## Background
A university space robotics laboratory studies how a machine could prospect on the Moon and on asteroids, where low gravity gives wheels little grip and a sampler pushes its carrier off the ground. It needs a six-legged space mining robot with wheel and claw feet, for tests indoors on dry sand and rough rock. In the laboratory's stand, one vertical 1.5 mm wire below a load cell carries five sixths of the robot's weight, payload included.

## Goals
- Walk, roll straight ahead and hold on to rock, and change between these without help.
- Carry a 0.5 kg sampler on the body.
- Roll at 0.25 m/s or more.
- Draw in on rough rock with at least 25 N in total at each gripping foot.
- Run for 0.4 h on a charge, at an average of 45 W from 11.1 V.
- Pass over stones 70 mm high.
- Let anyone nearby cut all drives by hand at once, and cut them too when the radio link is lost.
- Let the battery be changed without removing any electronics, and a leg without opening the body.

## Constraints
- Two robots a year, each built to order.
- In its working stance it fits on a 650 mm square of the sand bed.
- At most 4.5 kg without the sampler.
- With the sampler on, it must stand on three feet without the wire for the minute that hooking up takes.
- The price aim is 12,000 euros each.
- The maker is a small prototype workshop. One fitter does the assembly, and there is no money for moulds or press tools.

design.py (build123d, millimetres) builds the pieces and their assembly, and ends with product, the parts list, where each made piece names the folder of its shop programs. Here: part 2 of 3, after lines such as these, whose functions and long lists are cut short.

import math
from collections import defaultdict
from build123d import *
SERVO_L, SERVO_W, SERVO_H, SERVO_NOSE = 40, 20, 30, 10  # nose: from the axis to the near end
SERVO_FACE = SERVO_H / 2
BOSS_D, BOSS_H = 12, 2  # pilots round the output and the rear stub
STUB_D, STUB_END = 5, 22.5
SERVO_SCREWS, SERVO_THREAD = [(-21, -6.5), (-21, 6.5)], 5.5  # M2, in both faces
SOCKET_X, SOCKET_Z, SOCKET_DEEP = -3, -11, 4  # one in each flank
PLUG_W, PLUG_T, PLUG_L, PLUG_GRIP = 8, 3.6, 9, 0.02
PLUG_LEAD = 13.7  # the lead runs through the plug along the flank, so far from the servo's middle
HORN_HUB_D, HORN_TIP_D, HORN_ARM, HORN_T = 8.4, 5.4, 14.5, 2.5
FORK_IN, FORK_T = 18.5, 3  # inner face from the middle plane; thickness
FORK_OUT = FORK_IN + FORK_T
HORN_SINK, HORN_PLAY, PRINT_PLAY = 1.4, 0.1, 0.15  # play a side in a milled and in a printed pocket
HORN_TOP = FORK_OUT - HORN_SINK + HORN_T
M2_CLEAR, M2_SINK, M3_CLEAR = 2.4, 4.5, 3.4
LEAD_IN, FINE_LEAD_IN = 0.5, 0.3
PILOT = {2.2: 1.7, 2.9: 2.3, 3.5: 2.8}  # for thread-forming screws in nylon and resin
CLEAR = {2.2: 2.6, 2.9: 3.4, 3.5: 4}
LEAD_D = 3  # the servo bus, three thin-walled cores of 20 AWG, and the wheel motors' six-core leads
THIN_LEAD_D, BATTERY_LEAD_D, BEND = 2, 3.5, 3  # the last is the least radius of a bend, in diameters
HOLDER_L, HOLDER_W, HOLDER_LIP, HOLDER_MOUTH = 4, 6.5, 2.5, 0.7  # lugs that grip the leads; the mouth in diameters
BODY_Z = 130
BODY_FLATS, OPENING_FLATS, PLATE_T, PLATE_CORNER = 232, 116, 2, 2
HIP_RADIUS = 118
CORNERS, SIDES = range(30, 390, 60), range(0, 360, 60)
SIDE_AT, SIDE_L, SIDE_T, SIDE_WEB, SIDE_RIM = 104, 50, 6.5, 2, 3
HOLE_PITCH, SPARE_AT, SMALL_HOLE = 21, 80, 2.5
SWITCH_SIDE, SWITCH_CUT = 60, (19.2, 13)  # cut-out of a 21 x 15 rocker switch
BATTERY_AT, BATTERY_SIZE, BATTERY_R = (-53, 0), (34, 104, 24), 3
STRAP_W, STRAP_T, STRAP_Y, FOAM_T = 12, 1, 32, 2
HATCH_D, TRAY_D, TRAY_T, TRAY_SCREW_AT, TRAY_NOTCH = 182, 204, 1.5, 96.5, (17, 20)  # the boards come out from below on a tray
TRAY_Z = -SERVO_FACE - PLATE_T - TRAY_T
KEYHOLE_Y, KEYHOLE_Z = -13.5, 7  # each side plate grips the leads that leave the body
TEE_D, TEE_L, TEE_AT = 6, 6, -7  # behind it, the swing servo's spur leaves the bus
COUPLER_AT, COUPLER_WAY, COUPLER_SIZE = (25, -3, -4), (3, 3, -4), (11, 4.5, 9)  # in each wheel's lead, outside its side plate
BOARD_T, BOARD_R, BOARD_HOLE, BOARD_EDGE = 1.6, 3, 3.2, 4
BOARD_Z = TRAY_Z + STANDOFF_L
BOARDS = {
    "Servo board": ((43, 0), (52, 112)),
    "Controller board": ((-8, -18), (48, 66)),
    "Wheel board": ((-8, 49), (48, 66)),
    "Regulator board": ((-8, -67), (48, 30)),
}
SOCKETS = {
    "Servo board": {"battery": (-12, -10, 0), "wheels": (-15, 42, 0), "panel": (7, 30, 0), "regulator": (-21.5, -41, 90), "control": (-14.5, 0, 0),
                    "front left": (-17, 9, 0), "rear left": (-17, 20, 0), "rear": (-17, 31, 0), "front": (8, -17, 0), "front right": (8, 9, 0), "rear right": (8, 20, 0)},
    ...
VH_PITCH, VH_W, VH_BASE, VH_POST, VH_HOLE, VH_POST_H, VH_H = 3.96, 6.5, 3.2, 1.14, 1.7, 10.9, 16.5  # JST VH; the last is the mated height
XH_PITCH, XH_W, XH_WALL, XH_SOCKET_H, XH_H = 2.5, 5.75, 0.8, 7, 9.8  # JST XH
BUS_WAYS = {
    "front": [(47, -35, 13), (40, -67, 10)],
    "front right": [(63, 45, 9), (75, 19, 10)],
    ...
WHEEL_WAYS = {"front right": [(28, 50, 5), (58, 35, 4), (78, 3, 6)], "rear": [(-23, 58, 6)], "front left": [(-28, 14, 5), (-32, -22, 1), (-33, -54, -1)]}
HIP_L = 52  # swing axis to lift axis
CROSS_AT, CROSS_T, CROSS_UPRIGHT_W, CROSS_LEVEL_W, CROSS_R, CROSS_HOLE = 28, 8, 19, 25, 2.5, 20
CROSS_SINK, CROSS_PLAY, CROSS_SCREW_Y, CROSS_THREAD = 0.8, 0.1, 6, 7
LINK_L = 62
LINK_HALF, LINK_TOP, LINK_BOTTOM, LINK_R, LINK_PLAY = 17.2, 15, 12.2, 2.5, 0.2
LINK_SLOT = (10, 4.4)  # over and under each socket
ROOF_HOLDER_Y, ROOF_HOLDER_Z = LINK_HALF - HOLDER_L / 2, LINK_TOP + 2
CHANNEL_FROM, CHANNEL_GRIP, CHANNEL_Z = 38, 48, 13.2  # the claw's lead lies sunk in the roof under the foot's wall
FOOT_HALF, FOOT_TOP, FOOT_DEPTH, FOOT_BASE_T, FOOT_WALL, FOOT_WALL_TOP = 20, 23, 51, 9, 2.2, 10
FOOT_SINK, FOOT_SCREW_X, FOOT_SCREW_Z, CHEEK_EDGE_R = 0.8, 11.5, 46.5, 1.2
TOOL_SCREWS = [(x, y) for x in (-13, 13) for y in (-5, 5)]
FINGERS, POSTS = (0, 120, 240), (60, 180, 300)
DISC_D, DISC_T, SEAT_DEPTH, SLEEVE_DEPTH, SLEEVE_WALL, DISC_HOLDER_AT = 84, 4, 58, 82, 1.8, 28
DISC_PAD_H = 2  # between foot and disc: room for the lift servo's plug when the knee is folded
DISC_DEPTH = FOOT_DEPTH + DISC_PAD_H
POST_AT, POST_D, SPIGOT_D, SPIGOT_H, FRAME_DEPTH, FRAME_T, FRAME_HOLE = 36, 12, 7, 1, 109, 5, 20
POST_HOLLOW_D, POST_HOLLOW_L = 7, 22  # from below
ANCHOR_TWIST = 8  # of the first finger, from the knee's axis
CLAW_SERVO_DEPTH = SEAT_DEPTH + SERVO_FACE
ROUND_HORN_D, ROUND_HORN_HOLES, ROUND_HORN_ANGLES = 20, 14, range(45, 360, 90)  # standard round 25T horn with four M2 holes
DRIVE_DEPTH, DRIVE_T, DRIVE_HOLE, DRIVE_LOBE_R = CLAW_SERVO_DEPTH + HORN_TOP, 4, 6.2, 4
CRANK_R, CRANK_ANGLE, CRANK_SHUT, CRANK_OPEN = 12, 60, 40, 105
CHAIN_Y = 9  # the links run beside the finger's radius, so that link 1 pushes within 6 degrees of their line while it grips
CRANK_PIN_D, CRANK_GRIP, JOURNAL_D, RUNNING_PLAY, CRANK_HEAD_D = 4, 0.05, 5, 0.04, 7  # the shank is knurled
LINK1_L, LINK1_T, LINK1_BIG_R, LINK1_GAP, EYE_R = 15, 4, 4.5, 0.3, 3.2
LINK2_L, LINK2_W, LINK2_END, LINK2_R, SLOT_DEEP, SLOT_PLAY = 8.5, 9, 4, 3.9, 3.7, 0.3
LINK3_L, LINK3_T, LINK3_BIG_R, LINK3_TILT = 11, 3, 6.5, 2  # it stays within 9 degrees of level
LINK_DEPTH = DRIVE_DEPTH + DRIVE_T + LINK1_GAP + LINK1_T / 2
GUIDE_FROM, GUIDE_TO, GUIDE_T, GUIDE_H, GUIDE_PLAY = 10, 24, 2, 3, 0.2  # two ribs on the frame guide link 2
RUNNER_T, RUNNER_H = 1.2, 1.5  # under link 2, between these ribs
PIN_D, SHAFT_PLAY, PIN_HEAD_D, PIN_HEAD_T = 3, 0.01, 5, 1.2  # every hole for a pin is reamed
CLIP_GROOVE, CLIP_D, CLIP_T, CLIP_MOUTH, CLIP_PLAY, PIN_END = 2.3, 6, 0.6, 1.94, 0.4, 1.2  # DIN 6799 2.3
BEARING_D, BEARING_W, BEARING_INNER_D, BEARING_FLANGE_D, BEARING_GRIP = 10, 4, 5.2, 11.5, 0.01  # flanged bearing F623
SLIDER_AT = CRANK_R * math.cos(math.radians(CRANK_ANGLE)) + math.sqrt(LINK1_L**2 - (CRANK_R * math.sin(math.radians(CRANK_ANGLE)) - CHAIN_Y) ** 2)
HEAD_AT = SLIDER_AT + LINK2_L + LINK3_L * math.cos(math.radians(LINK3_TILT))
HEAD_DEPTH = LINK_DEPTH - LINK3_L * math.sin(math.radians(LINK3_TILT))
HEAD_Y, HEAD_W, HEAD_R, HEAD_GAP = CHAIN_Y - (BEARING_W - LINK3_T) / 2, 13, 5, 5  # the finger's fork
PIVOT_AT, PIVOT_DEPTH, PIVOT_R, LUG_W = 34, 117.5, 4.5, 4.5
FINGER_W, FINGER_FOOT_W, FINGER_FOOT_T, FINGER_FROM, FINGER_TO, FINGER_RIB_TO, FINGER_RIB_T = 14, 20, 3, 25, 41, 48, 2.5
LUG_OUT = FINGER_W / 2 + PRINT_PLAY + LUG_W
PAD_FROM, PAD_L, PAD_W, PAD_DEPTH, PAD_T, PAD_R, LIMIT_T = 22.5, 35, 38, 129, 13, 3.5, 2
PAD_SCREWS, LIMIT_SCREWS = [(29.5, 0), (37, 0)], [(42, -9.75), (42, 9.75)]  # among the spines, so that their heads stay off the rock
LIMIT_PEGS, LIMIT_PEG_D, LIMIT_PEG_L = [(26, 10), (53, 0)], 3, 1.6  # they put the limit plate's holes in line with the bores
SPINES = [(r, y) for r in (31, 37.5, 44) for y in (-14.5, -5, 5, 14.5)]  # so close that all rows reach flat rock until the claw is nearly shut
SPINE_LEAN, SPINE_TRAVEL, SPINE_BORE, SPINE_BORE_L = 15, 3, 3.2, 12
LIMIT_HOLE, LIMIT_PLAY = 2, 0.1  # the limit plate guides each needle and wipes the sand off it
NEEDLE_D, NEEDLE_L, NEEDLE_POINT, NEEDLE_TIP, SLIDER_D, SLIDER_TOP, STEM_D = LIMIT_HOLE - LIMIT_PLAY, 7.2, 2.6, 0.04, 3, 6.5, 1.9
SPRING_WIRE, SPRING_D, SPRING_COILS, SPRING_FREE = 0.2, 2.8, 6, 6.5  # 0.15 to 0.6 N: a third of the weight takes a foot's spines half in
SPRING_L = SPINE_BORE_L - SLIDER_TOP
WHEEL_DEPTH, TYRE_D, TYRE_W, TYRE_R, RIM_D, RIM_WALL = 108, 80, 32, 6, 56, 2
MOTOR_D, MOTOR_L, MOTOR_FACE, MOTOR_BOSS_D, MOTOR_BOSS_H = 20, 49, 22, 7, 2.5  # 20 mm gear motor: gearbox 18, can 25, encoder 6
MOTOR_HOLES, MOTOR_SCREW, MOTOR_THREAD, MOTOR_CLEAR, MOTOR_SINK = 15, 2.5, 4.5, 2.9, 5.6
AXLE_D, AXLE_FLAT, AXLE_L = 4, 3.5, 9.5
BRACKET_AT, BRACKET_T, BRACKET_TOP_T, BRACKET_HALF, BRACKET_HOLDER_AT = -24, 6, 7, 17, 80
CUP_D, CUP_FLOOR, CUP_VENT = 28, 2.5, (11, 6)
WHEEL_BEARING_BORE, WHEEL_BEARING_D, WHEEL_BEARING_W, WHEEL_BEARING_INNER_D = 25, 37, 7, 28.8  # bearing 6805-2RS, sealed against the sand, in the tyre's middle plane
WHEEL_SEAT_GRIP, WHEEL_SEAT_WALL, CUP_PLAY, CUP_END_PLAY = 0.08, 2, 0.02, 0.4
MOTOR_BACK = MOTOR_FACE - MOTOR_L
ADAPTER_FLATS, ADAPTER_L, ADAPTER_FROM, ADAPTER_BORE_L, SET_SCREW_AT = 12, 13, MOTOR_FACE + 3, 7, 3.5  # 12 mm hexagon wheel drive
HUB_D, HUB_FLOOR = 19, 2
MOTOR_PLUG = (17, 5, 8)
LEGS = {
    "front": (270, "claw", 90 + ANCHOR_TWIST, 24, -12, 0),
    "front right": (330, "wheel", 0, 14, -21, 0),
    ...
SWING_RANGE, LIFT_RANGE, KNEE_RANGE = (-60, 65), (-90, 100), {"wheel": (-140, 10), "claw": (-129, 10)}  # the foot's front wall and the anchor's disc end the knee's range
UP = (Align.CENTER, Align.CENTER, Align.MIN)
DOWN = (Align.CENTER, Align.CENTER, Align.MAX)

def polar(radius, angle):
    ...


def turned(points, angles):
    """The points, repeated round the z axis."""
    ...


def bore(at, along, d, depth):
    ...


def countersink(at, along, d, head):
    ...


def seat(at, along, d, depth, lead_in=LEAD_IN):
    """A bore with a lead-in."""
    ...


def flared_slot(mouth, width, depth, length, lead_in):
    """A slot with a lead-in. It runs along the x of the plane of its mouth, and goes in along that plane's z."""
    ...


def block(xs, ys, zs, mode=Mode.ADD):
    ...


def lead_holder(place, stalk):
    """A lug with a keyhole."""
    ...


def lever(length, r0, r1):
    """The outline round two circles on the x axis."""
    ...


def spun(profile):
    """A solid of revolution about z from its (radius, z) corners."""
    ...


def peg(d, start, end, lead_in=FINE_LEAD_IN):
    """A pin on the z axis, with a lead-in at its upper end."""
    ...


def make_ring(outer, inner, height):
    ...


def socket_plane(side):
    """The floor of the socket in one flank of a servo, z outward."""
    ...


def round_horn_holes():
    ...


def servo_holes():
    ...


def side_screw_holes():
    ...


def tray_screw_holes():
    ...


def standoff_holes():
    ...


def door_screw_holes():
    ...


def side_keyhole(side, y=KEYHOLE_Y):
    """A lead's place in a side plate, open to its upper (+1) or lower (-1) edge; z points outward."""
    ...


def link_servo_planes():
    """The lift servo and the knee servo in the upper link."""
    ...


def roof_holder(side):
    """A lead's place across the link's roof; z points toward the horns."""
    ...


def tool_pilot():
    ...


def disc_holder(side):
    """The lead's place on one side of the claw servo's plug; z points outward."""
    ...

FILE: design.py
def make_anchor_disc():
    middle, under, turn = SERVO_NOSE - SERVO_L / 2, DISC_DEPTH + DISC_T, 90 - ANCHOR_TWIST
    screws = turned(TOOL_SCREWS, [turn])
    with BuildPart() as disc:
        with Locations((0, 0, -DISC_DEPTH)):
            Cylinder(DISC_D / 2, DISC_T, align=DOWN)
        chamfer(disc.edges().filter_by(GeomType.CIRCLE).sort_by(Axis.Z)[-1], DISC_T / 2)  # it passes the bus when the knee is folded
        with BuildSketch(Plane.XY.offset(-DISC_DEPTH)):  # pad under the foot's core
            Rectangle(2 * FOOT_HALF, 2 * FORK_IN, rotation=turn)
        extrude(amount=DISC_PAD_H)
        tool_pilot()
        with BuildSketch(Plane.XY.offset(-under)):  # sleeve for the servo
            with Locations((middle, 0)):
                RectangleRounded(SERVO_L + 2 * (SLEEVE_WALL + LINK_PLAY), SERVO_W + 2 * (SLEEVE_WALL + LINK_PLAY), 3)
        extrude(amount=under - SLEEVE_DEPTH)
        with Locations(*[(x, y, -under) for x, y in screws]):
            Cylinder(3.5, SEAT_DEPTH + 1.5 - under, align=DOWN)
        with BuildSketch(Plane.XY.offset(-SEAT_DEPTH)):
            with Locations((middle, 0)):
                RectangleRounded(SERVO_L + 2 * LINK_PLAY, SERVO_W + 2 * LINK_PLAY, 1.5)
        extrude(amount=-SERVO_H, mode=Mode.SUBTRACT)
        chamfer(disc.faces().sort_by(Axis.Z)[0].inner_wires()[0].edges(), LEAD_IN)
        with Locations((SOCKET_X, -SERVO_W / 2, -CLAW_SERVO_DEPTH - SOCKET_Z)):  # window for the plug
            Box(LINK_SLOT[0], SERVO_W, LINK_SLOT[1], mode=Mode.SUBTRACT)
        for side in (-1, 1):
            lead_holder(disc_holder(side), CLAW_SERVO_DEPTH + SOCKET_Z - under)
        seat((0, 0, -SEAT_DEPTH), (0, 0, 1), BOSS_D + 0.3, BOSS_H + 0.3)
        bore((0, 0, -SEAT_DEPTH), (0, 0, 1), STUB_D + 0.5, 12)
        for x, y in screws:
            bore((x, y, -FOOT_DEPTH), (0, 0, -1), PILOT[2.9], 7.5)
        for x, y in SERVO_SCREWS:
            bore((x, y, -FOOT_DEPTH), (0, 0, -1), M2_SINK + 0.5, SEAT_DEPTH - FOOT_DEPTH - 2.2)
            countersink((x, y, 2.2 - SEAT_DEPTH), (0, 0, -1), M2_CLEAR, M2_SINK)
            bore((x, y, -FOOT_DEPTH), (0, 0, -1), M2_CLEAR, SEAT_DEPTH - FOOT_DEPTH)
        for x, y in turned([(POST_AT, 0)], POSTS):
            bore((x, y, -DISC_DEPTH), (0, 0, -1), CLEAR[3.5], DISC_T)
            seat((x, y, -under), (0, 0, 1), SPIGOT_D + 0.8, SPIGOT_H + 0.3)
    return disc.part


def make_anchor_frame():
    posts, top = turned([(POST_AT, 0)], POSTS), DISC_DEPTH + DISC_T
    inner, gap = LUG_OUT - LUG_W, LINK2_W + 2 * GUIDE_PLAY
    with BuildPart() as frame:
        with BuildSketch(Plane.XY.offset(-FRAME_DEPTH)) as plate:
            Polygon(*turned([(POST_AT + POST_D, 0)], POSTS), align=None)
            fillet(plate.vertices(), POST_D / 2)
            Circle(FRAME_HOLE / 2, mode=Mode.SUBTRACT)
        extrude(amount=-FRAME_T)
        with Locations(*[(x, y, -top) for x, y in posts]):
            Cylinder(POST_D / 2, FRAME_DEPTH - top, align=DOWN)
            Cylinder(SPIGOT_D / 2, SPIGOT_H, align=UP)
        with BuildSketch(Plane.XY.offset(-top)):  # flats on the posts pass the servo's sleeve
            RegularPolygon(SERVO_L - SERVO_NOSE + LINK_PLAY + SLEEVE_WALL + 0.3, 6, major_radius=False, rotation=30)
        extrude(amount=top - SLEEVE_DEPTH - 8, mode=Mode.SUBTRACT)
        for angle in FINGERS:
            upright, across = (Plane(Rot(0, 0, angle) * plane.location) for plane in (Plane.XZ, Plane.YZ))
            with BuildSketch(upright.offset(inner), upright.offset(-LUG_OUT)):  # lugs for the finger
                with Locations((PIVOT_AT, -PIVOT_DEPTH)):
                    Circle(PIVOT_R)
                Polygon((GUIDE_FROM + 2, -FRAME_DEPTH - FRAME_T), (PIVOT_AT - 2, 0.5 - PIVOT_DEPTH - PIVOT_R), (PIVOT_AT + 2, PIVOT_R - PIVOT_DEPTH - 0.5), (GUIDE_TO, -FRAME_DEPTH - 2), align=None)
            extrude(amount=LUG_W)
            flared_slot(Plane(across.from_local_coords((0, -PIVOT_DEPTH, PIVOT_AT + PIVOT_R)), x_dir=(0, 0, 1), z_dir=-across.z_dir), 2 * inner, PIVOT_R, 2 * PIVOT_R, 2 * LEAD_IN)
            seat(upright.from_local_coords((PIVOT_AT, -PIVOT_DEPTH, LUG_OUT)), -upright.z_dir, PIN_D, 2 * LUG_OUT, FINE_LEAD_IN)
            with BuildSketch(across.offset(GUIDE_FROM)):  # guide for link 2
                with Locations((CHAIN_Y, GUIDE_H / 2 - FRAME_DEPTH)):
                    Rectangle(gap + 2 * GUIDE_T, GUIDE_H)
            extrude(amount=GUIDE_TO - GUIDE_FROM)
            mouth = across.from_local_coords((CHAIN_Y, GUIDE_H - FRAME_DEPTH, (GUIDE_FROM + GUIDE_TO) / 2))
            flared_slot(Plane(mouth, x_dir=across.z_dir, z_dir=(0, 0, -1)), gap, GUIDE_H, GUIDE_TO - GUIDE_FROM + 1, FINE_LEAD_IN)
        for x, y in posts:
            bore((x, y, SPIGOT_H - top), (0, 0, -1), PILOT[3.5], 12)
            bore((x, y, -FRAME_DEPTH - FRAME_T), (0, 0, 1), POST_HOLLOW_D, POST_HOLLOW_L)
    return frame.part


def drive_disc_outline():
    with BuildSketch(mode=Mode.PRIVATE) as outline:
        Circle(ROUND_HORN_D / 2)
        with PolarLocations(CRANK_R / 2, len(FINGERS)):
            SlotCenterToCenter(CRANK_R, 2 * DRIVE_LOBE_R)
        fillet(outline.vertices().sort_by_distance((0, 0, 0))[:6], 2)
    return outline.sketch


def make_drive_disc():  # it lies on the round horn with z = 0
    with BuildPart() as disc:
        with BuildSketch():
            add(drive_disc_outline())
            Circle(DRIVE_HOLE / 2, mode=Mode.SUBTRACT)
        extrude(amount=DRIVE_T)
        for x, y in turned([(CRANK_R, 0)], FINGERS):
            seat((x, y, DRIVE_T), (0, 0, -1), CRANK_PIN_D, DRIVE_T, FINE_LEAD_IN)
        for x, y in round_horn_holes():
            bore((x, y, DRIVE_T), (0, 0, -1), M2_CLEAR, DRIVE_T)
            countersink((x, y, DRIVE_T), (0, 0, -1), M2_CLEAR, M2_SINK)
    return disc.part


def crank_pin_profile():  # its shoulder stops on the drive disc at z = 0
    r, journal, length, high = (CRANK_PIN_D + CRANK_GRIP) / 2, (JOURNAL_D - RUNNING_PLAY) / 2, DRIVE_T - 0.2, LINK1_T + 2 * LINK1_GAP
    return [(0, -length), (r - 0.3, -length), (r, 0.6 - length), (r, 0), (journal, 0), (journal, high),
            (CRANK_HEAD_D / 2, high), (CRANK_HEAD_D / 2, high + PIN_HEAD_T), (0, high + PIN_HEAD_T)]


def make_crank_pin():
    return spun(crank_pin_profile())


def clipped_pin_profile(grip, play):  # its head bears on z = 0
    r, groove, under = (PIN_D - play) / 2, CLIP_GROOVE / 2, -grip - CLIP_PLAY
    over = under - CLIP_T - 0.05
    return [(0, over - PIN_END), (r - 0.3, over - PIN_END), (r, over - PIN_END + 0.3), (r, over), (groove, over), (groove, under), (r, under),
            (r, 0), (PIN_HEAD_D / 2, 0), (PIN_HEAD_D / 2, PIN_HEAD_T), (0, PIN_HEAD_T)]


def make_finger_shaft():
    return spun(clipped_pin_profile(HEAD_W, SHAFT_PLAY))


def make_finger_pivot():
    return spun(clipped_pin_profile(2 * LUG_OUT, RUNNING_PLAY))


def make_link_pin():
    return spun(clipped_pin_profile(LINK2_W, RUNNING_PLAY))


def make_flat_link(length, thickness, big_r, big_bore):
    with BuildPart() as link:
        extrude(lever(length, big_r, EYE_R), amount=thickness, dir=(0, 0, 1))
        for x, d in ((0, big_bore), (length, PIN_D)):
            seat((x, 0, thickness), (0, 0, -1), d, thickness, FINE_LEAD_IN)
    return link.part


def make_link_1():
    return make_flat_link(LINK1_L, LINK1_T, LINK1_BIG_R, JOURNAL_D)


def link_pin_seats():
    """Where the heads of the upright and of the level pin sit on link 2."""
    return Plane((0, 0, LINK2_W / 2), x_dir=(-1, 0, 0), z_dir=(0, 0, 1)), Plane((LINK2_L, -LINK2_W / 2, 0), x_dir=(0, 0, 1), z_dir=(0, -1, 0))


def make_link_2():  # a cross knuckle
    with BuildPart() as link:
        block((-LINK2_END, LINK2_L + LINK2_END), (-LINK2_W / 2, LINK2_W / 2), (-LINK2_W / 2, LINK2_W / 2))
        fillet(link.edges().filter_by(Axis.Z).group_by(Axis.X)[0], LINK2_R)
        fillet(link.edges().filter_by(Axis.Y).group_by(Axis.X)[-1], LINK2_R)
        block((-LINK2_END, LINK2_END), (-LINK2_W / 2, LINK2_W / 2), (-LINK2_W / 2 - RUNNER_H, 0))
        block((-LINK2_END, LINK2_END), (RUNNER_T - LINK2_W / 2, LINK2_W / 2 - RUNNER_T), (-LINK2_W / 2 - RUNNER_H, -LINK2_W / 2), Mode.SUBTRACT)
        for pin, end, thickness in zip(link_pin_seats(), (-1, 1), (LINK1_T, LINK3_T)):
            mouth = Plane((pin.origin.X + end * LINK2_END, 0, 0), x_dir=pin.z_dir.cross(Vector(1, 0, 0)), z_dir=(-end, 0, 0))
            flared_slot(mouth, thickness + SLOT_PLAY, LINK2_END + SLOT_DEEP, LINK2_W, LEAD_IN)
            seat(pin.origin, -pin.z_dir, PIN_D, LINK2_W, FINE_LEAD_IN)
    return link.part


def make_link_3():
    return make_flat_link(LINK3_L, LINK3_T, LINK3_BIG_R, BEARING_D - BEARING_GRIP)


def finger_bores():
    """Mouth and length of the holes for the shaft and for the pivot; both run along y."""
    return ((HEAD_AT, HEAD_Y - HEAD_W / 2, -HEAD_DEPTH), HEAD_W), ((PIVOT_AT, -FINGER_W / 2, -PIVOT_DEPTH), FINGER_W)


def make_finger():  # link 4
    half, sole, near = FINGER_W / 2, FINGER_FOOT_T - PAD_DEPTH, HEAD_Y - HEAD_W / 2
    reach = Vector(HEAD_AT - PIVOT_AT, 0, PIVOT_DEPTH - HEAD_DEPTH)
    with BuildPart() as finger:
        with BuildSketch(Plane((PIVOT_AT, -half, -PIVOT_DEPTH), x_dir=reach, z_dir=(0, 1, 0))):  # arm
            add(lever(reach.length, PIVOT_R, HEAD_R))
        extrude(amount=FINGER_W)
        with BuildSketch(Plane.YZ):  # it narrows toward the head
            Polygon((-half, PIVOT_R - PIVOT_DEPTH), (near, 1 - HEAD_R - HEAD_DEPTH), (near, HEAD_R - HEAD_DEPTH), (-half, HEAD_R - HEAD_DEPTH), align=None)
        extrude(amount=HEAD_AT + HEAD_R, mode=Mode.SUBTRACT)
        with BuildSketch(Plane.XZ.offset(-near)):  # the head stands out over one lug
            with Locations((HEAD_AT, -HEAD_DEPTH)):
                Circle(HEAD_R)
            Polygon((HEAD_AT - HEAD_R, -HEAD_DEPTH), (PIVOT_AT, 9 - PIVOT_DEPTH), (PIVOT_AT + 1.5, 5.5 - PIVOT_DEPTH), (PIVOT_AT + 4.5, 3.5 - PIVOT_DEPTH),
                    (PIVOT_AT + 10, 3.5 - PIVOT_DEPTH), (HEAD_AT + HEAD_R, -HEAD_DEPTH), align=None)
        extrude(amount=HEAD_W, dir=(0, 1, 0))
        with BuildSketch(Plane.XZ.offset(-HEAD_Y)):  # fork for link 3, open toward the foot's axis
            with Locations(Pos(HEAD_AT, -HEAD_DEPTH) * Rot(0, 0, 180)):
                add(lever(LINK3_L, LINK3_BIG_R + 0.5, LINK3_BIG_R - 0.5))
        extrude(amount=HEAD_GAP / 2, both=True, mode=Mode.SUBTRACT)
        for side in (-1, 1):  # cones lead the bearing in, and touch only its inner ring
            with Locations(Plane((HEAD_AT, HEAD_Y + side * HEAD_GAP / 2, -HEAD_DEPTH), z_dir=(0, -side, 0))):
                Cone(BEARING_INNER_D / 2 + 0.6, BEARING_INNER_D / 2 - 0.3, (HEAD_GAP - BEARING_W) / 2 - PRINT_PLAY, align=UP)
        with BuildSketch(Plane.XZ):
            Polygon((PIVOT_AT - 4, 2 - PIVOT_DEPTH), (FINGER_FROM, sole + 3), (FINGER_FROM, -PAD_DEPTH), (FINGER_TO, -PAD_DEPTH), (FINGER_TO, sole + 3), (PIVOT_AT + 4, 2 - PIVOT_DEPTH), align=None)
        extrude(amount=half, both=True)
        block((FINGER_FROM, FINGER_TO), (-FINGER_FOOT_W / 2, FINGER_FOOT_W / 2), (-PAD_DEPTH, sole))
        with BuildSketch(Plane.XZ.offset(half - FINGER_RIB_T), Plane.XZ.offset(-half)):  # ribs over the block
            Polygon((PIVOT_AT + 4, -PAD_DEPTH), (FINGER_RIB_TO, -PAD_DEPTH), (FINGER_RIB_TO, 1.5 - PAD_DEPTH), (PIVOT_AT + 4, 2 - PIVOT_DEPTH), align=None)
        extrude(amount=FINGER_RIB_T)
        for mouth, length in finger_bores():
            seat(mouth, (0, 1, 0), PIN_D, length, FINE_LEAD_IN)
        for r, y in PAD_SCREWS:
            bore((r, y, -PAD_DEPTH), (0, 0, 1), PILOT[2.2], 8)
    return finger.part


def spine_places(spots=SPINES):
    """Where each bore leaves the block's underside; z runs up the bore."""
    return [Pos(r, y, -PAD_DEPTH - PAD_T) * Rot(0, SPINE_LEAN, 0) for r, y in spots]


def make_spine_block():
    with BuildPart() as pad:
        with BuildSketch(Plane.XY.offset(-PAD_DEPTH)):
            with Locations((PAD_FROM + PAD_L / 2, 0)):
                RectangleRounded(PAD_L, PAD_W, PAD_R)
        extrude(amount=-PAD_T)
        fillet(pad.faces().sort_by(Axis.Z)[-1].edges(), 2)
        with Locations(*[place * Pos(0, 0, -1) for place in spine_places()]):
            Cylinder(SPINE_BORE / 2, SPINE_BORE_L + 1, align=UP, mode=Mode.SUBTRACT)
            Cone(SPINE_BORE / 2 + 0.7, SPINE_BORE / 2, 2, align=UP, mode=Mode.SUBTRACT)  # lead-in
        with Locations(*[place * Rot(180, 0, 0) for place in spine_places(LIMIT_PEGS)]):
            add(peg(LIMIT_PEG_D - LIMIT_PLAY, -1, LIMIT_PEG_L))
        for r, y in PAD_SCREWS:
            bore((r, y, -PAD_DEPTH), (0, 0, -1), CLEAR[2.2], PAD_T)
        for r, y in LIMIT_SCREWS:
            bore((r, y, -PAD_DEPTH), (0, 0, -1), PILOT[2.2], PAD_T)
    return pad.part


def make_limit_plate():
    with BuildPart() as plate:
        with BuildSketch():
            with Locations((PAD_FROM + PAD_L / 2, 0)):
                RectangleRounded(PAD_L, PAD_W, PAD_R)
            with Locations(*PAD_SCREWS, *LIMIT_SCREWS):
                Circle(CLEAR[2.2] / 2, mode=Mode.SUBTRACT)
        extrude(amount=LIMIT_T)
        for spots, d in ((SPINES, LIMIT_HOLE), (LIMIT_PEGS, LIMIT_PEG_D)):
            with Locations(*[Pos(r, y, LIMIT_T) * Rot(0, SPINE_LEAN, 0) for r, y in spots]):
                Cylinder(d / 2, 4 * LIMIT_T, mode=Mode.SUBTRACT)
    return plate.part


def spine_profile():
    """Needle, slider and spring stem as turned; the slider's cone lies flat on the limit plate."""
    slope, needle, slider = math.tan(math.radians(SPINE_LEAN)), NEEDLE_D / 2, SLIDER_D / 2
    top = SPINE_BORE_L - SPINE_TRAVEL
    return [(0, -NEEDLE_L), (0.1, -NEEDLE_L), (needle, 0.65 * NEEDLE_POINT - NEEDLE_L), (needle, needle * slope), (slider, slider * slope),
            (slider, SLIDER_TOP), (STEM_D / 2, SLIDER_TOP), (STEM_D / 2, top), (0, top)]


def make_spine():
    blank = spun(spine_profile())
    with BuildPart() as spine:
        add(blank)
        for angle in range(0, 360, 90):  # four ground facets make the point
            with BuildSketch(Plane(Rot(0, 0, angle) * Plane.XZ.location)):
                Polygon((NEEDLE_TIP / 2, -NEEDLE_L), (NEEDLE_D, -NEEDLE_L), (NEEDLE_D - NEEDLE_TIP / 2, 2 * NEEDLE_POINT - NEEDLE_L), align=None)
            extrude(amount=NEEDLE_D, both=True, mode=Mode.SUBTRACT)
    return spine.part


def make_spine_spring():
    return make_ring(SPRING_D, SPRING_D - 2 * SPRING_WIRE, SPRING_L)


# ======== Wheel unit

AXLE = Plane((0, 0, -WHEEL_DEPTH), x_dir=(1, 0, 0), z_dir=(0, 1, 0))
BRACKET_HOLDER = Plane((0, MOTOR_BACK - HOLDER_LIP, -BRACKET_HOLDER_AT), x_dir=(0, -1, 0), z_dir=(0, 0, 1)).location


def cup_profile():
    """Along the axle: the shoulder, the bearing's seat with its lead-in, and the thinner end that the bearing passes."""
    r, half = (WHEEL_BEARING_BORE - CUP_PLAY) / 2, WHEEL_BEARING_W / 2 + CUP_END_PLAY
    end = MOTOR_FACE + CUP_FLOOR
    return [(0, BRACKET_AT), (CUP_D / 2, BRACKET_AT), (CUP_D / 2, -half), (r, -half), (r, half), (r - FINE_LEAD_IN, half + 1),
            (r - FINE_LEAD_IN, end - LEAD_IN), (r - FINE_LEAD_IN - LEAD_IN, end), (0, end)]


def make_motor_bracket():
    under, inner = FOOT_DEPTH + BRACKET_TOP_T, BRACKET_AT + BRACKET_T
    with BuildPart() as bracket:
        with BuildSketch(Plane.XY.offset(-FOOT_DEPTH)):
            with Locations((0, (BRACKET_AT + FORK_IN) / 2)):
                RectangleRounded(2 * BRACKET_HALF, FORK_IN - BRACKET_AT, 1)
        extrude(amount=-BRACKET_TOP_T)
        tool_pilot()
        with BuildSketch(AXLE.offset(BRACKET_AT)) as arm:  # down the wheel's side
            with Locations((0, under - WHEEL_DEPTH)):
                Rectangle(2 * BRACKET_HALF - 2, WHEEL_DEPTH - under + BRACKET_HALF - 1, align=(Align.CENTER, Align.MIN))
            fillet(arm.vertices().group_by(Axis.Y)[-1], 5)
        extrude(amount=BRACKET_T, dir=AXLE.z_dir)
        with BuildSketch(Plane.YZ):  # gusset over the tyre
            Polygon((inner, -under), (inner, -under - 10), (inner + 16, -under), align=None)
        extrude(amount=BRACKET_HALF - 2, both=True)
        lead_holder(BRACKET_HOLDER, BRACKET_AT - MOTOR_BACK + HOLDER_LIP)
        with Locations(AXLE):  # cup for the motor, inside the wheel
            add(spun(cup_profile()))
        seat(AXLE.offset(BRACKET_AT).origin, AXLE.z_dir, MOTOR_D + 0.4, MOTOR_FACE - BRACKET_AT)
        seat(AXLE.offset(MOTOR_FACE).origin, AXLE.z_dir, MOTOR_BOSS_D + 0.3, CUP_FLOOR)
        with BuildSketch(Plane.YZ):  # vents beside the motor's can
            with Locations(((inner - WHEEL_BEARING_W / 2) / 2, -WHEEL_DEPTH)):
                SlotOverall(*CUP_VENT)
        extrude(amount=CUP_D / 2, both=True, mode=Mode.SUBTRACT)
        for x in (-MOTOR_HOLES / 2, MOTOR_HOLES / 2):
            mouth = AXLE.from_local_coords((x, 0, MOTOR_FACE + CUP_FLOOR))
            bore(mouth, -AXLE.z_dir, MOTOR_CLEAR, CUP_FLOOR)
            countersink(mouth, -AXLE.z_dir, MOTOR_CLEAR, MOTOR_SINK)
        for x, y in TOOL_SCREWS:
            bore((x, y, -FOOT_DEPTH), (0, 0, -1), PILOT[2.9], BRACKET_TOP_T + 2)
    return bracket.part


def make_wheel_adapter():
    with BuildPart() as adapter:
        with BuildSketch():
            RegularPolygon(ADAPTER_FLATS / 2, 6, major_radius=False, rotation=30)
        extrude(amount=ADAPTER_L)
        seat((0, 0, 0), (0, 0, 1), AXLE_D, ADAPTER_BORE_L, FINE_LEAD_IN)
        bore((0, 0, 0), (0, 0, 1), 3, ADAPTER_L)
        bore((0, 0, SET_SCREW_AT), (1, 0, 0), 3, ADAPTER_FLATS)
    return adapter.part


def make_rim():  # a drum that is open toward the bracket, with a dished web
    r, half, end = RIM_D / 2, TYRE_W / 2, ADAPTER_FROM + ADAPTER_L
    socket, shoulder, mouth = ADAPTER_FROM + 6, WHEEL_BEARING_W / 2, WHEEL_BEARING_W / 2 + LEAD_IN
    seat_r, outer = (WHEEL_BEARING_D - WHEEL_SEAT_GRIP) / 2, WHEEL_BEARING_D / 2 + WHEEL_SEAT_WALL
    with BuildPart() as rim:
        add(spun([(r - RIM_WALL, -half), (r - 0.6, -half), (r, 1 - half), (r, half), (r + 1.5, half), (r + 1.5, half + 1.5), (r - 3, half + 1.5),
                  (HUB_D / 2, end - 2), (HUB_D / 2 - 1, end + HUB_FLOOR), (M3_CLEAR / 2, end + HUB_FLOOR), (M3_CLEAR / 2, socket), (HUB_D / 2 + 2, socket + 1), (r - RIM_WALL, half - 2)]))
        add(spun([(seat_r + LEAD_IN, -mouth), (outer, -mouth), (outer, half + 1), (outer + 4, half + 1), (seat_r, half + 8), (seat_r, shoulder + 3),
                  (seat_r - 1.5, shoulder + 1.5), (seat_r - 1.5, shoulder), (seat_r, shoulder), (seat_r, LEAD_IN - mouth)]))  # tube for the bearing
        with BuildSketch(Plane.XY.offset(end)):
            RegularPolygon(ADAPTER_FLATS / 2 + PRINT_PLAY, 6, major_radius=False, rotation=30)
        extrude(amount=-ADAPTER_L, mode=Mode.SUBTRACT)
        for x, y in turned([(15, 0)], SIDES):  # vents
            bore((x, y, half), (0, 0, 1), 6, end)
    return rim.part


# ======== Assembly: every copy with its place and its body, and how they join, move and go together

places, bodies = defaultdict(list), {"body": []}
joins, joints, loops, stops, springs, drives, cables = [], [], [], [], [], [], []
BODY = Pos(0, 0, BODY_Z)
FLIP = Rot(180, 0, 0)
X, Y, Z = Vector(1, 0, 0), Vector(0, 1, 0), Vector(0, 0, 1)


def point(frame, *xyz):
    return list((frame * Pos(*xyz)).position)


def way(frame, direction):
    return list((frame * Pos(direction)).position - frame.position)


def put(piece, body, place):
    places[piece].append(place)
    copy = f"{piece}-{len(places[piece])}"
    bodies.setdefault(body, []).append(copy)
    return copy


def copies(piece, shape):
    return [shape.moved(place) for place in places[piece]]


def step(names, frame=None, direction=None, travel=30):
    names = [names] if isinstance(names, str) else list(names)
    return {"put": names, "from": way(frame, direction), "travel": travel} if frame else {"put": names}


def group(name, steps, frame, *moves):
    """Built aside, then put in. The moves lead from its place outward."""
    return [{"group": name, "steps": steps}, {"put": ["@" + name], "path": [way(frame, move) for move in moves]}]


def hinge(name, on, moves, frame, axis, limits=None):
    joints.append({"name": name, "type": "hinge", "on": on, "moves": moves, "at": point(frame, 0, 0, 0), "axis": way(frame, axis)})
    if limits:
        joints[-1]["range"] = [round(v, 1) for v in limits]


def cable(d, finish, *stations):
    """Stations: body, frame, point, and the direction where it isn't that of the neighbours."""
    spots = [Vector(point(frame, *at)) for _, frame, at, *_ in stations]
    through = []
    for k, (body, frame, _, *given) in enumerate(stations):
        near = spots[max(k - 1, 0):k + 2]
        heading = Vector(way(frame, given[0])) if given else sum(((b - a).normalized() for a, b in zip(near, near[1:])), Vector())
        through.append([body, list(spots[k]), [round(v, 4) for v in heading.normalized()]])
    cables.append({"d": d, "finish": finish, "through": through})


def servo(joint, fixed, moving, case, output, plug_side=1):
    """A servo, its case in one frame and its output in another. Gives the unit's three copies and the plug."""
    unit = [put("Servo case", fixed, case), put("Servo shell", fixed, case), put("Servo output", moving, output)]
    plug = put("Bus plug", fixed, case * socket_plane(plug_side).location)
    joins.append([plug, unit[0], "press"])  # like all plugs, it is pushed in by hand and held by its contacts and a catch
    peak = 0.83 if joint.endswith("claw") else 2.5  # a claw's torque limit is set to the rated torque
    drives.append({"joint": joint, "by": [unit[0], unit[2]], "rated": 0.83, "peak": peak, "speed": 300})
    return unit, plug


def fork(body, axis, horn_plate, idler_plate, bedded=False):
    """Two plates round a servo. Gives the steps that fit out each plate."""
    plate, horn = put(horn_plate, body, axis * Pos(0, 0, FORK_IN)), put("Horn", body, axis)
    arm = put("Arm screw", body, axis * Pos(HORN_ARM, 0, FORK_IN) * FLIP)
    idler, bush = put(idler_plate, body, axis * FLIP * Pos(0, 0, FORK_IN)), put("Idler bush", body, axis * FLIP * Pos(0, 0, FORK_OUT))
    joins.append([bush, idler, "press"])
    if bedded:  # epoxy fills the play of a printed pocket, so that its flanks carry the torque and not the arm screw
        joins.append([horn, plate, "glue"])
    return [step(plate), step(horn, axis, Z, 10), step(arm, axis, -Z, 10)], [step(idler), step(bush, axis, -Z, 10)]


def centre_screws(fixed, moving, axis):
    return (step(put("Centre screw", moving, axis * Pos(0, 0, HORN_TOP)), axis, Z, 10),
            step(put("Stub screw", fixed, axis * FLIP * Pos(0, 0, STUB_END)), axis, -Z, 10))


def fork_screws(piece, body, axis, x, y):
    return [step([put(piece, body, side * Pos(x, v, FORK_OUT)) for v in (-y, y)], side, Z, 12) for side in (axis, axis * FLIP)]


def clipped_pin(piece, body, head, grip):
    """A pin whose head bears on the frame's z = 0, and its E-clip. Gives their steps."""
    pin, clip = put(piece, body, head), put("E-clip", body, head * Pos(0, 0, -grip - CLIP_PLAY - CLIP_T))
    joins.append([clip, pin, "snap"])
    return [step(pin, head, Z, grip + 5), step(clip, head, X, 8)]

def build_finger(name, foot, disc, frame, drive_disc):
    """One six-bar: frame, disc, link 1, link 2, link 3 and the finger. Gives the steps of the links and those of the finger."""
    first, second, third = (f"{name} link {k}" for k in (1, 2, 3))
    crank = Vector(*polar(CRANK_R, CRANK_ANGLE))
    crank_place = frame * Pos(crank.X, crank.Y, -LINK_DEPTH) * Rot(0, 0, math.degrees(math.atan2(CHAIN_Y - crank.Y, SLIDER_AT - crank.X)))
    slider = frame * Pos(SLIDER_AT, CHAIN_Y, -LINK_DEPTH)
    knuckle, head, pivot = (frame * Pos(r, y, -depth) * Rot(90, 0, 0)
                            for r, y, depth in ((SLIDER_AT + LINK2_L, CHAIN_Y, LINK_DEPTH), (HEAD_AT, HEAD_Y, HEAD_DEPTH), (PIVOT_AT, 0, PIVOT_DEPTH)))

    link_1 = put("Link 1", first, crank_place * FLIP * Pos(0, 0, -LINK1_T / 2))
    crank_pin = put("Crank pin", disc, crank_place * Pos(0, 0, LINK1_T / 2 + LINK1_GAP) * FLIP)
    link_2 = put("Link 2", second, slider)
    upright, level = (clipped_pin("Link pin", second, slider * pin.location, LINK2_W) for pin in link_pin_seats())
    link_3 = put("Link 3", third, knuckle * Rot(0, 0, LINK3_TILT + 180) * Pos(-LINK3_L, 0, -LINK3_T / 2))
    rings = [put(ring, body, head * Pos(0, 0, -BEARING_W / 2)) for ring, body in (("Bearing outer ring", third), ("Bearing inner ring", name))]
    finger, pad = put("Finger", name, frame), put("Spine block", name, frame)
    pins = [*clipped_pin("Finger pivot", foot, pivot * Pos(0, 0, LUG_OUT), 2 * LUG_OUT), *clipped_pin("Finger shaft", name, head * Pos(0, 0, HEAD_W / 2), HEAD_W)]
    sole = frame * Pos(0, 0, -PAD_DEPTH - PAD_T - LIMIT_T)
    plate = put("Limit plate", name, sole)
    limit_screws = [put("Limit screw", name, sole * Pos(r, y, 0) * FLIP) for r, y in LIMIT_SCREWS]
    pad_screws = [put("Block screw", name, sole * Pos(r, y, 0) * FLIP) for r, y in PAD_SCREWS]
    joins.extend([[crank_pin, drive_disc, "press"], [rings[0], link_3, "press"]])

    hinge(f"{name} crank", disc, first, crank_place, Z, (-55, 35))
    hinge(name, foot, name, pivot, Z, (-14, 34))
    hinge(f"{name} head", name, third, head, Z, (-32, 8))
    hinge(f"{name} knuckle", third, second, knuckle, Z, (-10, 12))
    for prong in (-1, 1):  # the pin bears in both prongs of link 2
        loops.append({"between": [first, second], "at": point(slider, 0, 0, prong * LINK2_W / 3), "axis": way(slider, Z)})

    spines, coils = [], []
    for k, place in enumerate(spine_places(), 1):
        place, body = frame * place, f"{name} spine {k}"
        spines.append(put("Spine", body, place))
        coils.append(put("Spine spring", name, place * Pos(0, 0, SLIDER_TOP)))
        joints.append({"name": body, "type": "slide", "on": name, "moves": body, "at": point(place, 0, 0, 0), "axis": way(place, Z), "range": [0, SPINE_TRAVEL]})
        stops.extend([{"joint": body, "at": 0, "between": [spines[-1], plate]}, {"joint": body, "at": SPINE_TRAVEL, "between": [spines[-1], pad]}])
        springs.append({"copy": coils[-1], "from": [body, point(place, 0, 0, SLIDER_TOP)], "to": [name, point(place, 0, 0, SPINE_BORE_L)]})

    chain = [step(link_2), step(link_1, crank_place, -X, 15), *upright, *group(third, [step(link_3), step(rings, head, Z, 8)], frame, X * 15), *level]
    links = [*group(f"{name} links", chain, frame, -Z * 15), step(crank_pin, frame, -Z, 15)]
    loaded = [step(pad), step(coils, place, -Z, 15), step(spines, place, -Z, 15), step(plate, place, -Z, 10), step(limit_screws, frame, -Z, 12),
              step(finger, frame, Z, 10), step(pad_screws, frame, -Z, 22)]
    return links, [*group(name, loaded, frame, X * 40 - Z * 5), *pins]


def build_anchor(leg, foot, frame):
    """Gives the steps."""
    disc = f"{leg} drive disc"
    case = frame * Pos(0, 0, -CLAW_SERVO_DEPTH) * FLIP
    crank = frame * Pos(0, 0, -CLAW_SERVO_DEPTH) * Rot(0, 0, CRANK_ANGLE) * FLIP
    top, cage = put("Anchor disc", foot, frame), put("Anchor frame", foot, frame)
    unit, plug = servo(f"{leg} claw", foot, disc, case, crank)
    case_screws = [put("Case screw", foot, case * Pos(x, y, -LINK_HALF) * FLIP) for x, y in SERVO_SCREWS]
    horn, screw = put("Round horn", disc, crank), put("Centre screw", disc, crank * Pos(0, 0, HORN_TOP))
    drive_disc = put("Drive disc", disc, crank * Pos(0, 0, HORN_TOP))
    disc_screws = [put("Disc screw", disc, crank * Pos(x, y, HORN_TOP + DRIVE_T)) for x, y in round_horn_holes()]
    post_screws = [put("Post screw", foot, frame * Pos(x, y, -DISC_DEPTH)) for x, y in turned([(POST_AT, 0)], POSTS)]
    hinge(f"{leg} claw", foot, disc, crank, Z, (CRANK_ANGLE - CRANK_OPEN, CRANK_ANGLE - CRANK_SHUT))
    chains = [build_finger(f"{leg} finger {k}", foot, disc, frame * Rot(0, 0, angle), drive_disc) for k, angle in enumerate(FINGERS, 1)]
    linkage = [step(horn), step(drive_disc, frame, -Z, 10), step(disc_screws, frame, -Z, 10), *[s for links, _ in chains for s in links]]
    steps = [step(top), step(unit, frame, -Z, 40), step(case_screws, frame, Z, 15), step(plug, case, Y, 35),
             *group(f"{leg} linkage", linkage, frame, -Z * 20), step(screw, frame, -Z, 20),
             step(cage, frame, -Z, 60), step(post_screws, frame, Z, 16), *[s for _, finger in chains for s in finger]]
    return steps


def build_wheel(leg, foot, frame):
    """Gives the steps."""
    wheel, axle = f"{leg} wheel", frame * AXLE.location
    face = axle * Pos(0, 0, MOTOR_FACE)
    bracket = put("Motor bracket", foot, frame)
    unit = [put("Gear motor", foot, face), put("Motor shaft", wheel, face)]
    plug = put("Motor plug", foot, face * Pos(0, 0, SOCKET_DEEP - MOTOR_L))
    screws = [put("Motor screw", foot, face * Pos(x, 0, CUP_FLOOR)) for x in (-MOTOR_HOLES / 2, MOTOR_HOLES / 2)]
    adapter = put("Wheel adapter", wheel, axle * Pos(0, 0, ADAPTER_FROM))
    set_screw = put("Set screw", wheel, axle * Pos(AXLE_FLAT - AXLE_D / 2 + 4, 0, ADAPTER_FROM + SET_SCREW_AT) * Rot(0, 90, 0))
    rim, tyre = put("Rim", wheel, axle), put("Tyre", wheel, axle)
    screw = put("Wheel screw", wheel, axle * Pos(0, 0, ADAPTER_FROM + ADAPTER_L + HUB_FLOOR))
    rings = [put(ring, body, axle * Pos(0, 0, -WHEEL_BEARING_W / 2)) for ring, body in (("Wheel bearing outer ring", wheel), ("Wheel bearing inner ring", foot))]
    joins.extend([[tyre, rim, "glue"], [rings[0], rim, "press"], [plug, unit[0], "press"]])
    hinge(wheel, foot, wheel, frame * Rot(0, 0, -LEGS[leg][2]) * AXLE.location, Z)
    drives.append({"joint": wheel, "by": unit, "rated": 0.25, "peak": 0.6, "speed": 500})
    steps = [step(bracket), step(unit, axle, -Z, 50), step(screws, axle, Z, 10), step(plug, axle, -Z, 10), step(adapter, axle, Z, 15), step(set_screw, axle, X, 10),
             *group(wheel, [step(rim), step(rings, axle, -Z, 25), step(tyre, axle, -Z, 40)], axle, Z * 60), step(screw, axle, Z, 10)]
    return steps


def foot_drop(kind, clocked, lean):
    """How far the lowest point of a foot lies under its knee."""
    if kind == "wheel":
        return WHEEL_DEPTH * math.cos(math.radians(lean)) + TYRE_D / 2
    tips = [Rot(0, -lean, 0) * Rot(0, 0, clocked + angle) * place * Pos(0, 0, -NEEDLE_L) for angle in FINGERS for place in spine_places()]
    return -min(tip.position.Z for tip in tips)


def lift_angle(kind, clocked, lean, air):
    """The lift that holds a foot so high over the ground."""
    return math.degrees(math.asin((foot_drop(kind, clocked, lean) + air - BODY_Z) / LINK_L))


def board_socket(board, name):
    """A socket's place on top of its board."""
    (x, y), (u, v, turn) = BOARDS[board][0], SOCKETS[board][name]
    return BODY * Pos(x + u, y + v, BOARD_Z + BOARD_T) * Rot(0, 0, turn)


def build_leg(leg):
    """Gives the swing servo's copies, its plug's step, and the steps that hang the leg on it."""
    corner, kind, clocked, swing, lean, air = LEGS[leg]
    lift = lift_angle(kind, clocked, lean, air)
    knee = lean - 90 - lift
    hip, link, foot = f"{leg} hip", f"{leg} upper link", f"{leg} foot"
    root = BODY * Rot(0, 0, corner) * Pos(HIP_RADIUS, 0, 0)
    hip_frame = root * Rot(0, 0, swing)
    link_frame = hip_frame * Pos(HIP_L, 0, 0) * Rot(0, -lift, 0)
    foot_frame = link_frame * Pos(LINK_L, 0, 0) * Rot(0, lift - lean, 0)
    lift_case, knee_case = (link_frame * plane.location for plane in link_servo_planes())
    lift_axis = hip_frame * Plane((HIP_L, 0, 0), x_dir=-X, z_dir=-Y).location
    knee_axis = foot_frame * Plane((0, 0, 0), x_dir=-Z, z_dir=-Y).location
    hinge(f"{leg} swing", "body", hip, root, Z, [v - swing for v in SWING_RANGE])
    hinge(f"{leg} lift", hip, link, lift_axis, Z, [v - lift for v in LIFT_RANGE])
    hinge(f"{leg} knee", link, foot, knee_axis, Z, [v - knee for v in KNEE_RANGE[kind]])

    swing_unit, swing_plug = servo(f"{leg} swing", "body", hip, root, hip_frame)
    cross = put("Hip cross", hip, hip_frame * Plane((CROSS_AT, 0, 0), x_dir=Y, z_dir=X).location)
    swing_plates = fork(hip, hip_frame, "Swing horn plate", "Swing idler plate")
    lift_plates = fork(hip, lift_axis, "Lift horn plate", "Lift idler plate")
    swing_screws = fork_screws("Hip screw", hip, hip_frame, CROSS_AT, CROSS_SCREW_Y)
    lift_screws = fork_screws("Hip screw", hip, lift_axis, HIP_L - CROSS_AT, CROSS_SCREW_Y)

    shell = put("Claw upper link" if kind == "claw" else "Upper link", link, link_frame)
    lift_unit, lift_plug = servo(f"{leg} lift", link, hip, lift_case, lift_axis)
    knee_unit, knee_plug = servo(f"{leg} knee", link, foot, knee_case, knee_axis, -1)
    case_screws = [put("Case screw", link, case * Pos(x, y, -LINK_HALF) * FLIP) for case in (lift_case, knee_case) for x, y in SERVO_SCREWS]

    core = put("Foot core", foot, foot_frame)
    cheeks = fork(foot, knee_axis, f"{kind.title()} horn cheek", f"{kind.title()} idler cheek", bedded=True)
    cheek_screws = fork_screws("Cheek screw", foot, knee_axis, FOOT_SCREW_Z, FOOT_SCREW_X)
    tool_screws = [put("Foot screw", foot, foot_frame * Pos(x, y, FOOT_BASE_T - FOOT_DEPTH)) for x, y in TOOL_SCREWS]
    tool_frame = foot_frame * Rot(0, 0, clocked)
    tool = (build_anchor if kind == "claw" else build_wheel)(leg, foot, tool_frame)
    swing_centre, lift_centre, knee_centre = centre_screws("body", hip, hip_frame), centre_screws(link, hip, lift_axis), centre_screws(link, foot, knee_axis)

    lower = [*tool, step(core, foot_frame, Z, 10), step(tool_screws, foot_frame, Z, 18), *group(f"{leg} horn cheek", cheeks[0], knee_axis, Z * 10), cheek_screws[0]]
    upper = [step(shell), step(lift_unit, lift_case, X, 45), step(knee_unit, knee_case, X, 45), step(case_screws, link_frame, Y, 10), step([lift_plug, knee_plug], link_frame, -Z, 12)]
    if kind == "claw":  # the lead to the claw leaves by the knee servo's upper socket
        onward = put("Bus plug", link, knee_case * socket_plane(1).location)
        joins.append([onward, knee_unit[0], "press"])
        upper.append(step(onward, link_frame, Z, 12))
    whole = [*lower, *group(link, upper, knee_axis, -Z * 60), knee_centre[0], *group(f"{leg} idler cheek", cheeks[1], knee_axis, -Z * 5.5, -X * 20), cheek_screws[1], knee_centre[1],
             *group(f"{leg} lift horn plate", lift_plates[0], lift_axis, Z * 12), lift_centre[0], step(cross, lift_axis, -Z, 45), lift_screws[0],
             *group(f"{leg} lift idler plate", lift_plates[1], lift_axis, -Z * 12), lift_screws[1], lift_centre[1],
             *group(f"{leg} swing horn plate", swing_plates[0], hip_frame, Z * 12), swing_screws[0]]
    steps = [*group(f"{leg} leg", whole, hip_frame, Z * 6, X * 60), swing_centre[0],
             *group(f"{leg} swing idler plate", swing_plates[1], hip_frame, -Z * 12), swing_screws[1], swing_centre[1]]
    wire_leg(leg, root, hip_frame, link_frame, foot_frame, tool_frame)
    return swing_unit, step(swing_plug, root, Y, 10), steps


def wire_leg(leg, root, hip_frame, link_frame, foot_frame, tool_frame):
    """The servo bus, which runs unbroken through the plugs of lift and knee, and the lead to the claw or the wheel.
    Each free loop passes near the axes that it crosses, and is long enough for their whole ranges."""
    corner, kind, clocked, *_ = LEGS[leg]
    side = side_frame(corner + 30)
    wall, body, hip, link = ("body", side), ("body", root), (f"{leg} hip", hip_frame), (f"{leg} upper link", link_frame)
    foot, tool = (f"{leg} foot", foot_frame), (f"{leg} foot", tool_frame)
    first, second, slot, half = -SOCKET_X, LINK_L + SOCKET_X, -SOCKET_Z, PLUG_W / 2
    cable(LEAD_D, "black plastic", *laid(LEAD_D, *rising("Servo board", leg, VH_H, LEAD_D), *BUS_WAYS[leg], *leaving(side, -1)),
          (*wall, (18, -13, -18), X - Z * 3), (*body, (-9, 21, -39), -Y), (*hip, (24, -13, -35), X * 5 - Y * 2), (*link, (-11, 1, -15), Y),
          (*link, (first - half, slot, -PLUG_LEAD), X))
    cable(LEAD_D, "black plastic", (*link, (first + half, slot, -PLUG_LEAD), X), (*link, (second - half, slot, -PLUG_LEAD), X))
    cable(LEAD_D, "black plastic", *laid(LEAD_D, in_body(side, TEE_AT, KEYHOLE_Y - TEE_D / 2, -KEYHOLE_Z),
                                         *(in_body(root, SOCKET_X - half + x, PLUG_LEAD, SOCKET_Z) for x in (TEE_AT, 0))))
    if kind == "claw":
        if leg == "rear right":  # down the idler's side
            end, over = -1, [(*link, (37, 12, 20), Z * 5 + Y * 2 - X * 4), (*link, (29, 23, 27), Y * 3 - X), (*link, (38, 34, 8), X - Y / 2 - Z),
                             (*foot, (-7, 39, -24), Y - Z), (*tool, (-52, -14, -53), X - Z * 2)]
        else:  # over the link
            end, over = -1 if clocked > 0 else 1, [(*link, (39, 10, 17), Z * 3 - Y - X * 3), (*link, (31, 0, 21), -Y * 4 - Z - X), *held(*link, roof_holder(-1), Z)]
            over += [(*link, (44, -41, 14), X * 3 - Y * 2 - Z * 3), (*foot, (-3, -47, -15), X - Y - Z), (*tool, (end * 53, -15, -54), -X * end - Z)]
        cable(LEAD_D, "black plastic", (*link, (second - half, slot, CHANNEL_Z), -X), (*link, (CHANNEL_GRIP, slot, CHANNEL_Z), -X), *over,
              *held(*tool, disc_holder(end), -Z), (*tool, (SOCKET_X + end * half, -PLUG_LEAD, -CLAW_SERVO_DEPTH - SOCKET_Z), -X * end))
    else:
        if clocked == 0:  # over the link to the motor's side
            across = [(*hip, (34, 28, -24), X * 5 + Y * 2 + Z * 3), (*link, (12, 32, 4), X * 3 - Y + Z * 4), *held(*link, roof_holder(1), Z),
                      (*link, (LINK_L / 2, -LINK_HALF, ROOF_HOLDER_Z), -Y), (*link, (45, -38, 16), X * 2 - Y - Z), (*foot, (2, -31, -30), Y - Z * 2 - X)]
        else:
            across = [(*hip, (36, 25, -28), X * 3 + Y * 5 - Z * 2), (*link, (32, 36, -6), X), (*foot, (6, 28, -21), X - Z)]
        coupler = ("body", coupler_place(leg))
        cable(LEAD_D, "#7a1c1c plastic", *laid(LEAD_D, *rising("Wheel board", leg, XH_H, LEAD_D), *WHEEL_WAYS[leg], *leaving(side, 1)), (*coupler, (0, 0, 0), Z))
        cable(LEAD_D, "black plastic", (*coupler, (0, 0, COUPLER_SIZE[2]), Z), (*body, (-4, 43, -40), X - Y * 6 + Z * 2), *across,
              *held(*tool, BRACKET_HOLDER, -Z), (*tool, (0, MOTOR_BACK - HOLDER_LIP, MOTOR_PLUG[1] / 2 - WHEEL_DEPTH), -Z))


def held(body, frame, holder, direction):
    """A lead's way through a holder."""
    return [(body, frame * holder, tuple(direction * end), direction) for end in (-HOLDER_L / 2, HOLDER_L / 2)]


def side_frame(angle):
    return BODY * Rot(0, 0, angle) * Pos(SIDE_AT, 0, 0)


def coupler_place(leg):
    return side_frame(LEGS[leg][0] + 30) * Plane(COUPLER_AT, x_dir=Z.cross(Vector(COUPLER_WAY)), z_dir=COUPLER_WAY).location


def in_body(frame, *xyz):
    return Vector(point(frame, *xyz)) - BODY.position


def rising(board, name, high, d, along=0):
    """The two corners of a lead that rises from a plug of this height."""
    return [in_body(board_socket(board, name), along, 0, z) for z in (high, high + BEND * d + 2)]


def leaving(wall, side, y=KEYHOLE_Y):
    """The two corners of a lead that leaves by a side plate's keyhole."""
    return [in_body(wall * side_keyhole(side, y), 0, 0, z) for z in (-19, SIDE_T / 2)]


def laid(d, *corners):
    """The stations of a lead on the body: straight from corner to corner, with the least bend at each."""
    spots = [Vector(corner) for corner in corners]
    ways = [(b - a).normalized() for a, b in zip(spots, spots[1:])]
    stations = [(spots[0], ways[0])]
    for corner, before, after in zip(spots[1:], ways, ways[1:]):
        half = math.radians(before.get_angle(after)) / 2
        reach, cut = BEND * d * math.tan(half), BEND * d * (1 / math.cos(half) - 1)
        for spot, heading in ((corner - before * reach, before), (corner + (after - before).normalized() * cut, before + after), (corner + after * reach, after)):
            if min((spot - stations[-1][0]).length, (spot - spots[-1]).length) > d / 2:
                stations.append((spot, heading))
    return [("body", BODY, tuple(spot), heading) for spot, heading in [*stations, (spots[-1], ways[-1])]]


def build_body():
    """Gives the whole order of assembly."""
    floor, roof = BODY * Pos(0, 0, -SERVO_FACE - PLATE_T), BODY * Pos(0, 0, SERVO_FACE + PLATE_T)
    bottom, top = put("Bottom plate", "body", floor), put("Top plate", "body", BODY * Pos(0, 0, SERVO_FACE))
    nuts = [put("Clinch nut", "body", floor * Pos(x, y, PLATE_T)) for x, y in tray_screw_holes()]
    tray = put("Tray", "body", BODY * Pos(0, 0, TRAY_Z))
    tray_screws = [put("Tray screw", "body", BODY * Pos(x, y, TRAY_Z) * FLIP) for x, y in tray_screw_holes()]
    standoffs = [put("Standoff", "body", BODY * Pos(x, y, TRAY_Z)) for x, y in standoff_holes()]
    door_nuts = [put("Clinch nut", "body", floor * Pos(x, y, 0)) for x, y in door_screw_holes()]
    joins.extend([*([nut, bottom, "press"] for nut in nuts), *([fastener, tray, "press"] for fastener in standoffs + door_nuts)])  # clinched: the sheet flows into a groove in their shanks
    boards = {name: put(name, "body", BODY * Pos(*at, BOARD_Z)) for name, (at, _) in BOARDS.items()}
    board_screws = [put("Board screw", "body", BODY * Pos(x, y, BOARD_Z + BOARD_T)) for x, y in standoff_holes()]
    inlet = board_socket("Servo board", "battery")
    sockets, plugs = defaultdict(list), []
    for kind, board, name in [("Battery", "Servo board", "battery"), ("Panel", "Servo board", "panel"), *(("Leg", "Servo board", leg) for leg in LEGS),
                              *(("Wheel", "Wheel board", leg) for leg in LEGS if LEGS[leg][1] == "wheel")]:
        socket, plug = (put(f"{kind} {half}", "body", board_socket(board, name)) for half in ("socket", "plug"))
        joins.extend([[socket, boards[board], "solder"], [plug, socket, "press"]])
        sockets[board].append(socket)
        plugs.append(plug)
    door = put("Battery door", "body", BODY * Pos(*BATTERY_AT, TRAY_Z - TRAY_T))
    door_screws = [put("Tray screw", "body", BODY * Pos(x, y, TRAY_Z - TRAY_T) * FLIP) for x, y in door_screw_holes()]
    pack = BODY * Pos(*BATTERY_AT, TRAY_Z + FOAM_T)
    battery, foam = put("Battery", "body", pack), put("Battery pad", "body", pack)
    straps = [put("Battery strap", "body", pack * Pos(0, y, 0)) for y in (-STRAP_Y, STRAP_Y)]
    joins.append([foam, door, "glue"])
    joins.extend([strap, other, "tie"] for strap in straps for other in (battery, door))  # closed by hook and loop, whose overlap isn't drawn
    sides = {angle: put("Switch plate" if angle == SWITCH_SIDE else "Side plate", "body", side_frame(angle)) for angle in SIDES}
    panel = BODY * Rot(0, 0, SWITCH_SIDE) * Plane((SIDE_AT + SIDE_T / 2, 0, 0), x_dir=Y, z_dir=X).location
    switch = put("Main switch", "body", panel)
    joins.append([switch, sides[SWITCH_SIDE], "snap"])
    walls = []
    for angle, plate in sides.items():
        edges = [side_frame(angle) * turn for turn in (Pos(), FLIP)]
        inserts = [[put("Insert", "body", edge * Pos(0, y, SERVO_FACE)) for y in (-HOLE_PITCH, HOLE_PITCH)] for edge in edges]
        joins.extend([insert, plate, "press"] for pair in inserts for insert in pair)  # pressed in hot, so that the nylon fills their knurls
        walls += group(f"side {angle}", [step(plate), *(step(pair, edge, Z, 8) for pair, edge in zip(inserts, edges))], BODY, Z * 35)
    tees = [put("Bus tee", "body", side_frame(angle) * Plane((TEE_AT, KEYHOLE_Y, -KEYHOLE_Z), x_dir=Y, z_dir=X).location) for angle in SIDES]
    under, over = ([put("Case screw", "body", face * Pos(x, y, 0) * turn) for x, y in servo_holes() + side_screw_holes()] for face, turn in ((floor, FLIP), (roof, Pos())))
    legs = [build_leg(leg) for leg in LEGS]
    electrics = [step(tray), step(standoffs, BODY, -Z, 12), step(door_nuts, BODY, Z, 10)]
    for name, board in boards.items():
        electrics += group(name.lower(), [step(board), step(sockets[name], BODY, Z, 10)], BODY, Z * 20) if sockets[name] else [step(board, BODY, Z, 20)]
    electrics.append(step(board_screws, BODY, Z, 12))
    supply = [step(door), step(foam, BODY, Z, 30), step(battery, BODY, Z, 30), {"put": straps, "in_place": "tied"}]
    return [step(bottom), step(nuts, BODY, Z, 10), *[step(unit, BODY, Z, 40) for unit, _, _ in legs], *[plug_step for _, plug_step, _ in legs], *walls, step(switch, panel, Z, 20),
            step(tees, BODY, Z, 30), step(under, BODY, -Z, 10), step(top, BODY, Z, 20), step(over, BODY, Z, 10), *rig_bridle(), *[s for _, _, steps in legs for s in steps],
            *group("tray", electrics, BODY, -Z * 40), step(tray_screws, BODY, -Z, 10), *group("battery", supply, BODY, -Z * 35), step(door_screws, BODY, -Z, 10),
            step(plugs, BODY, Z, 30), *wire_body(inlet, panel)]
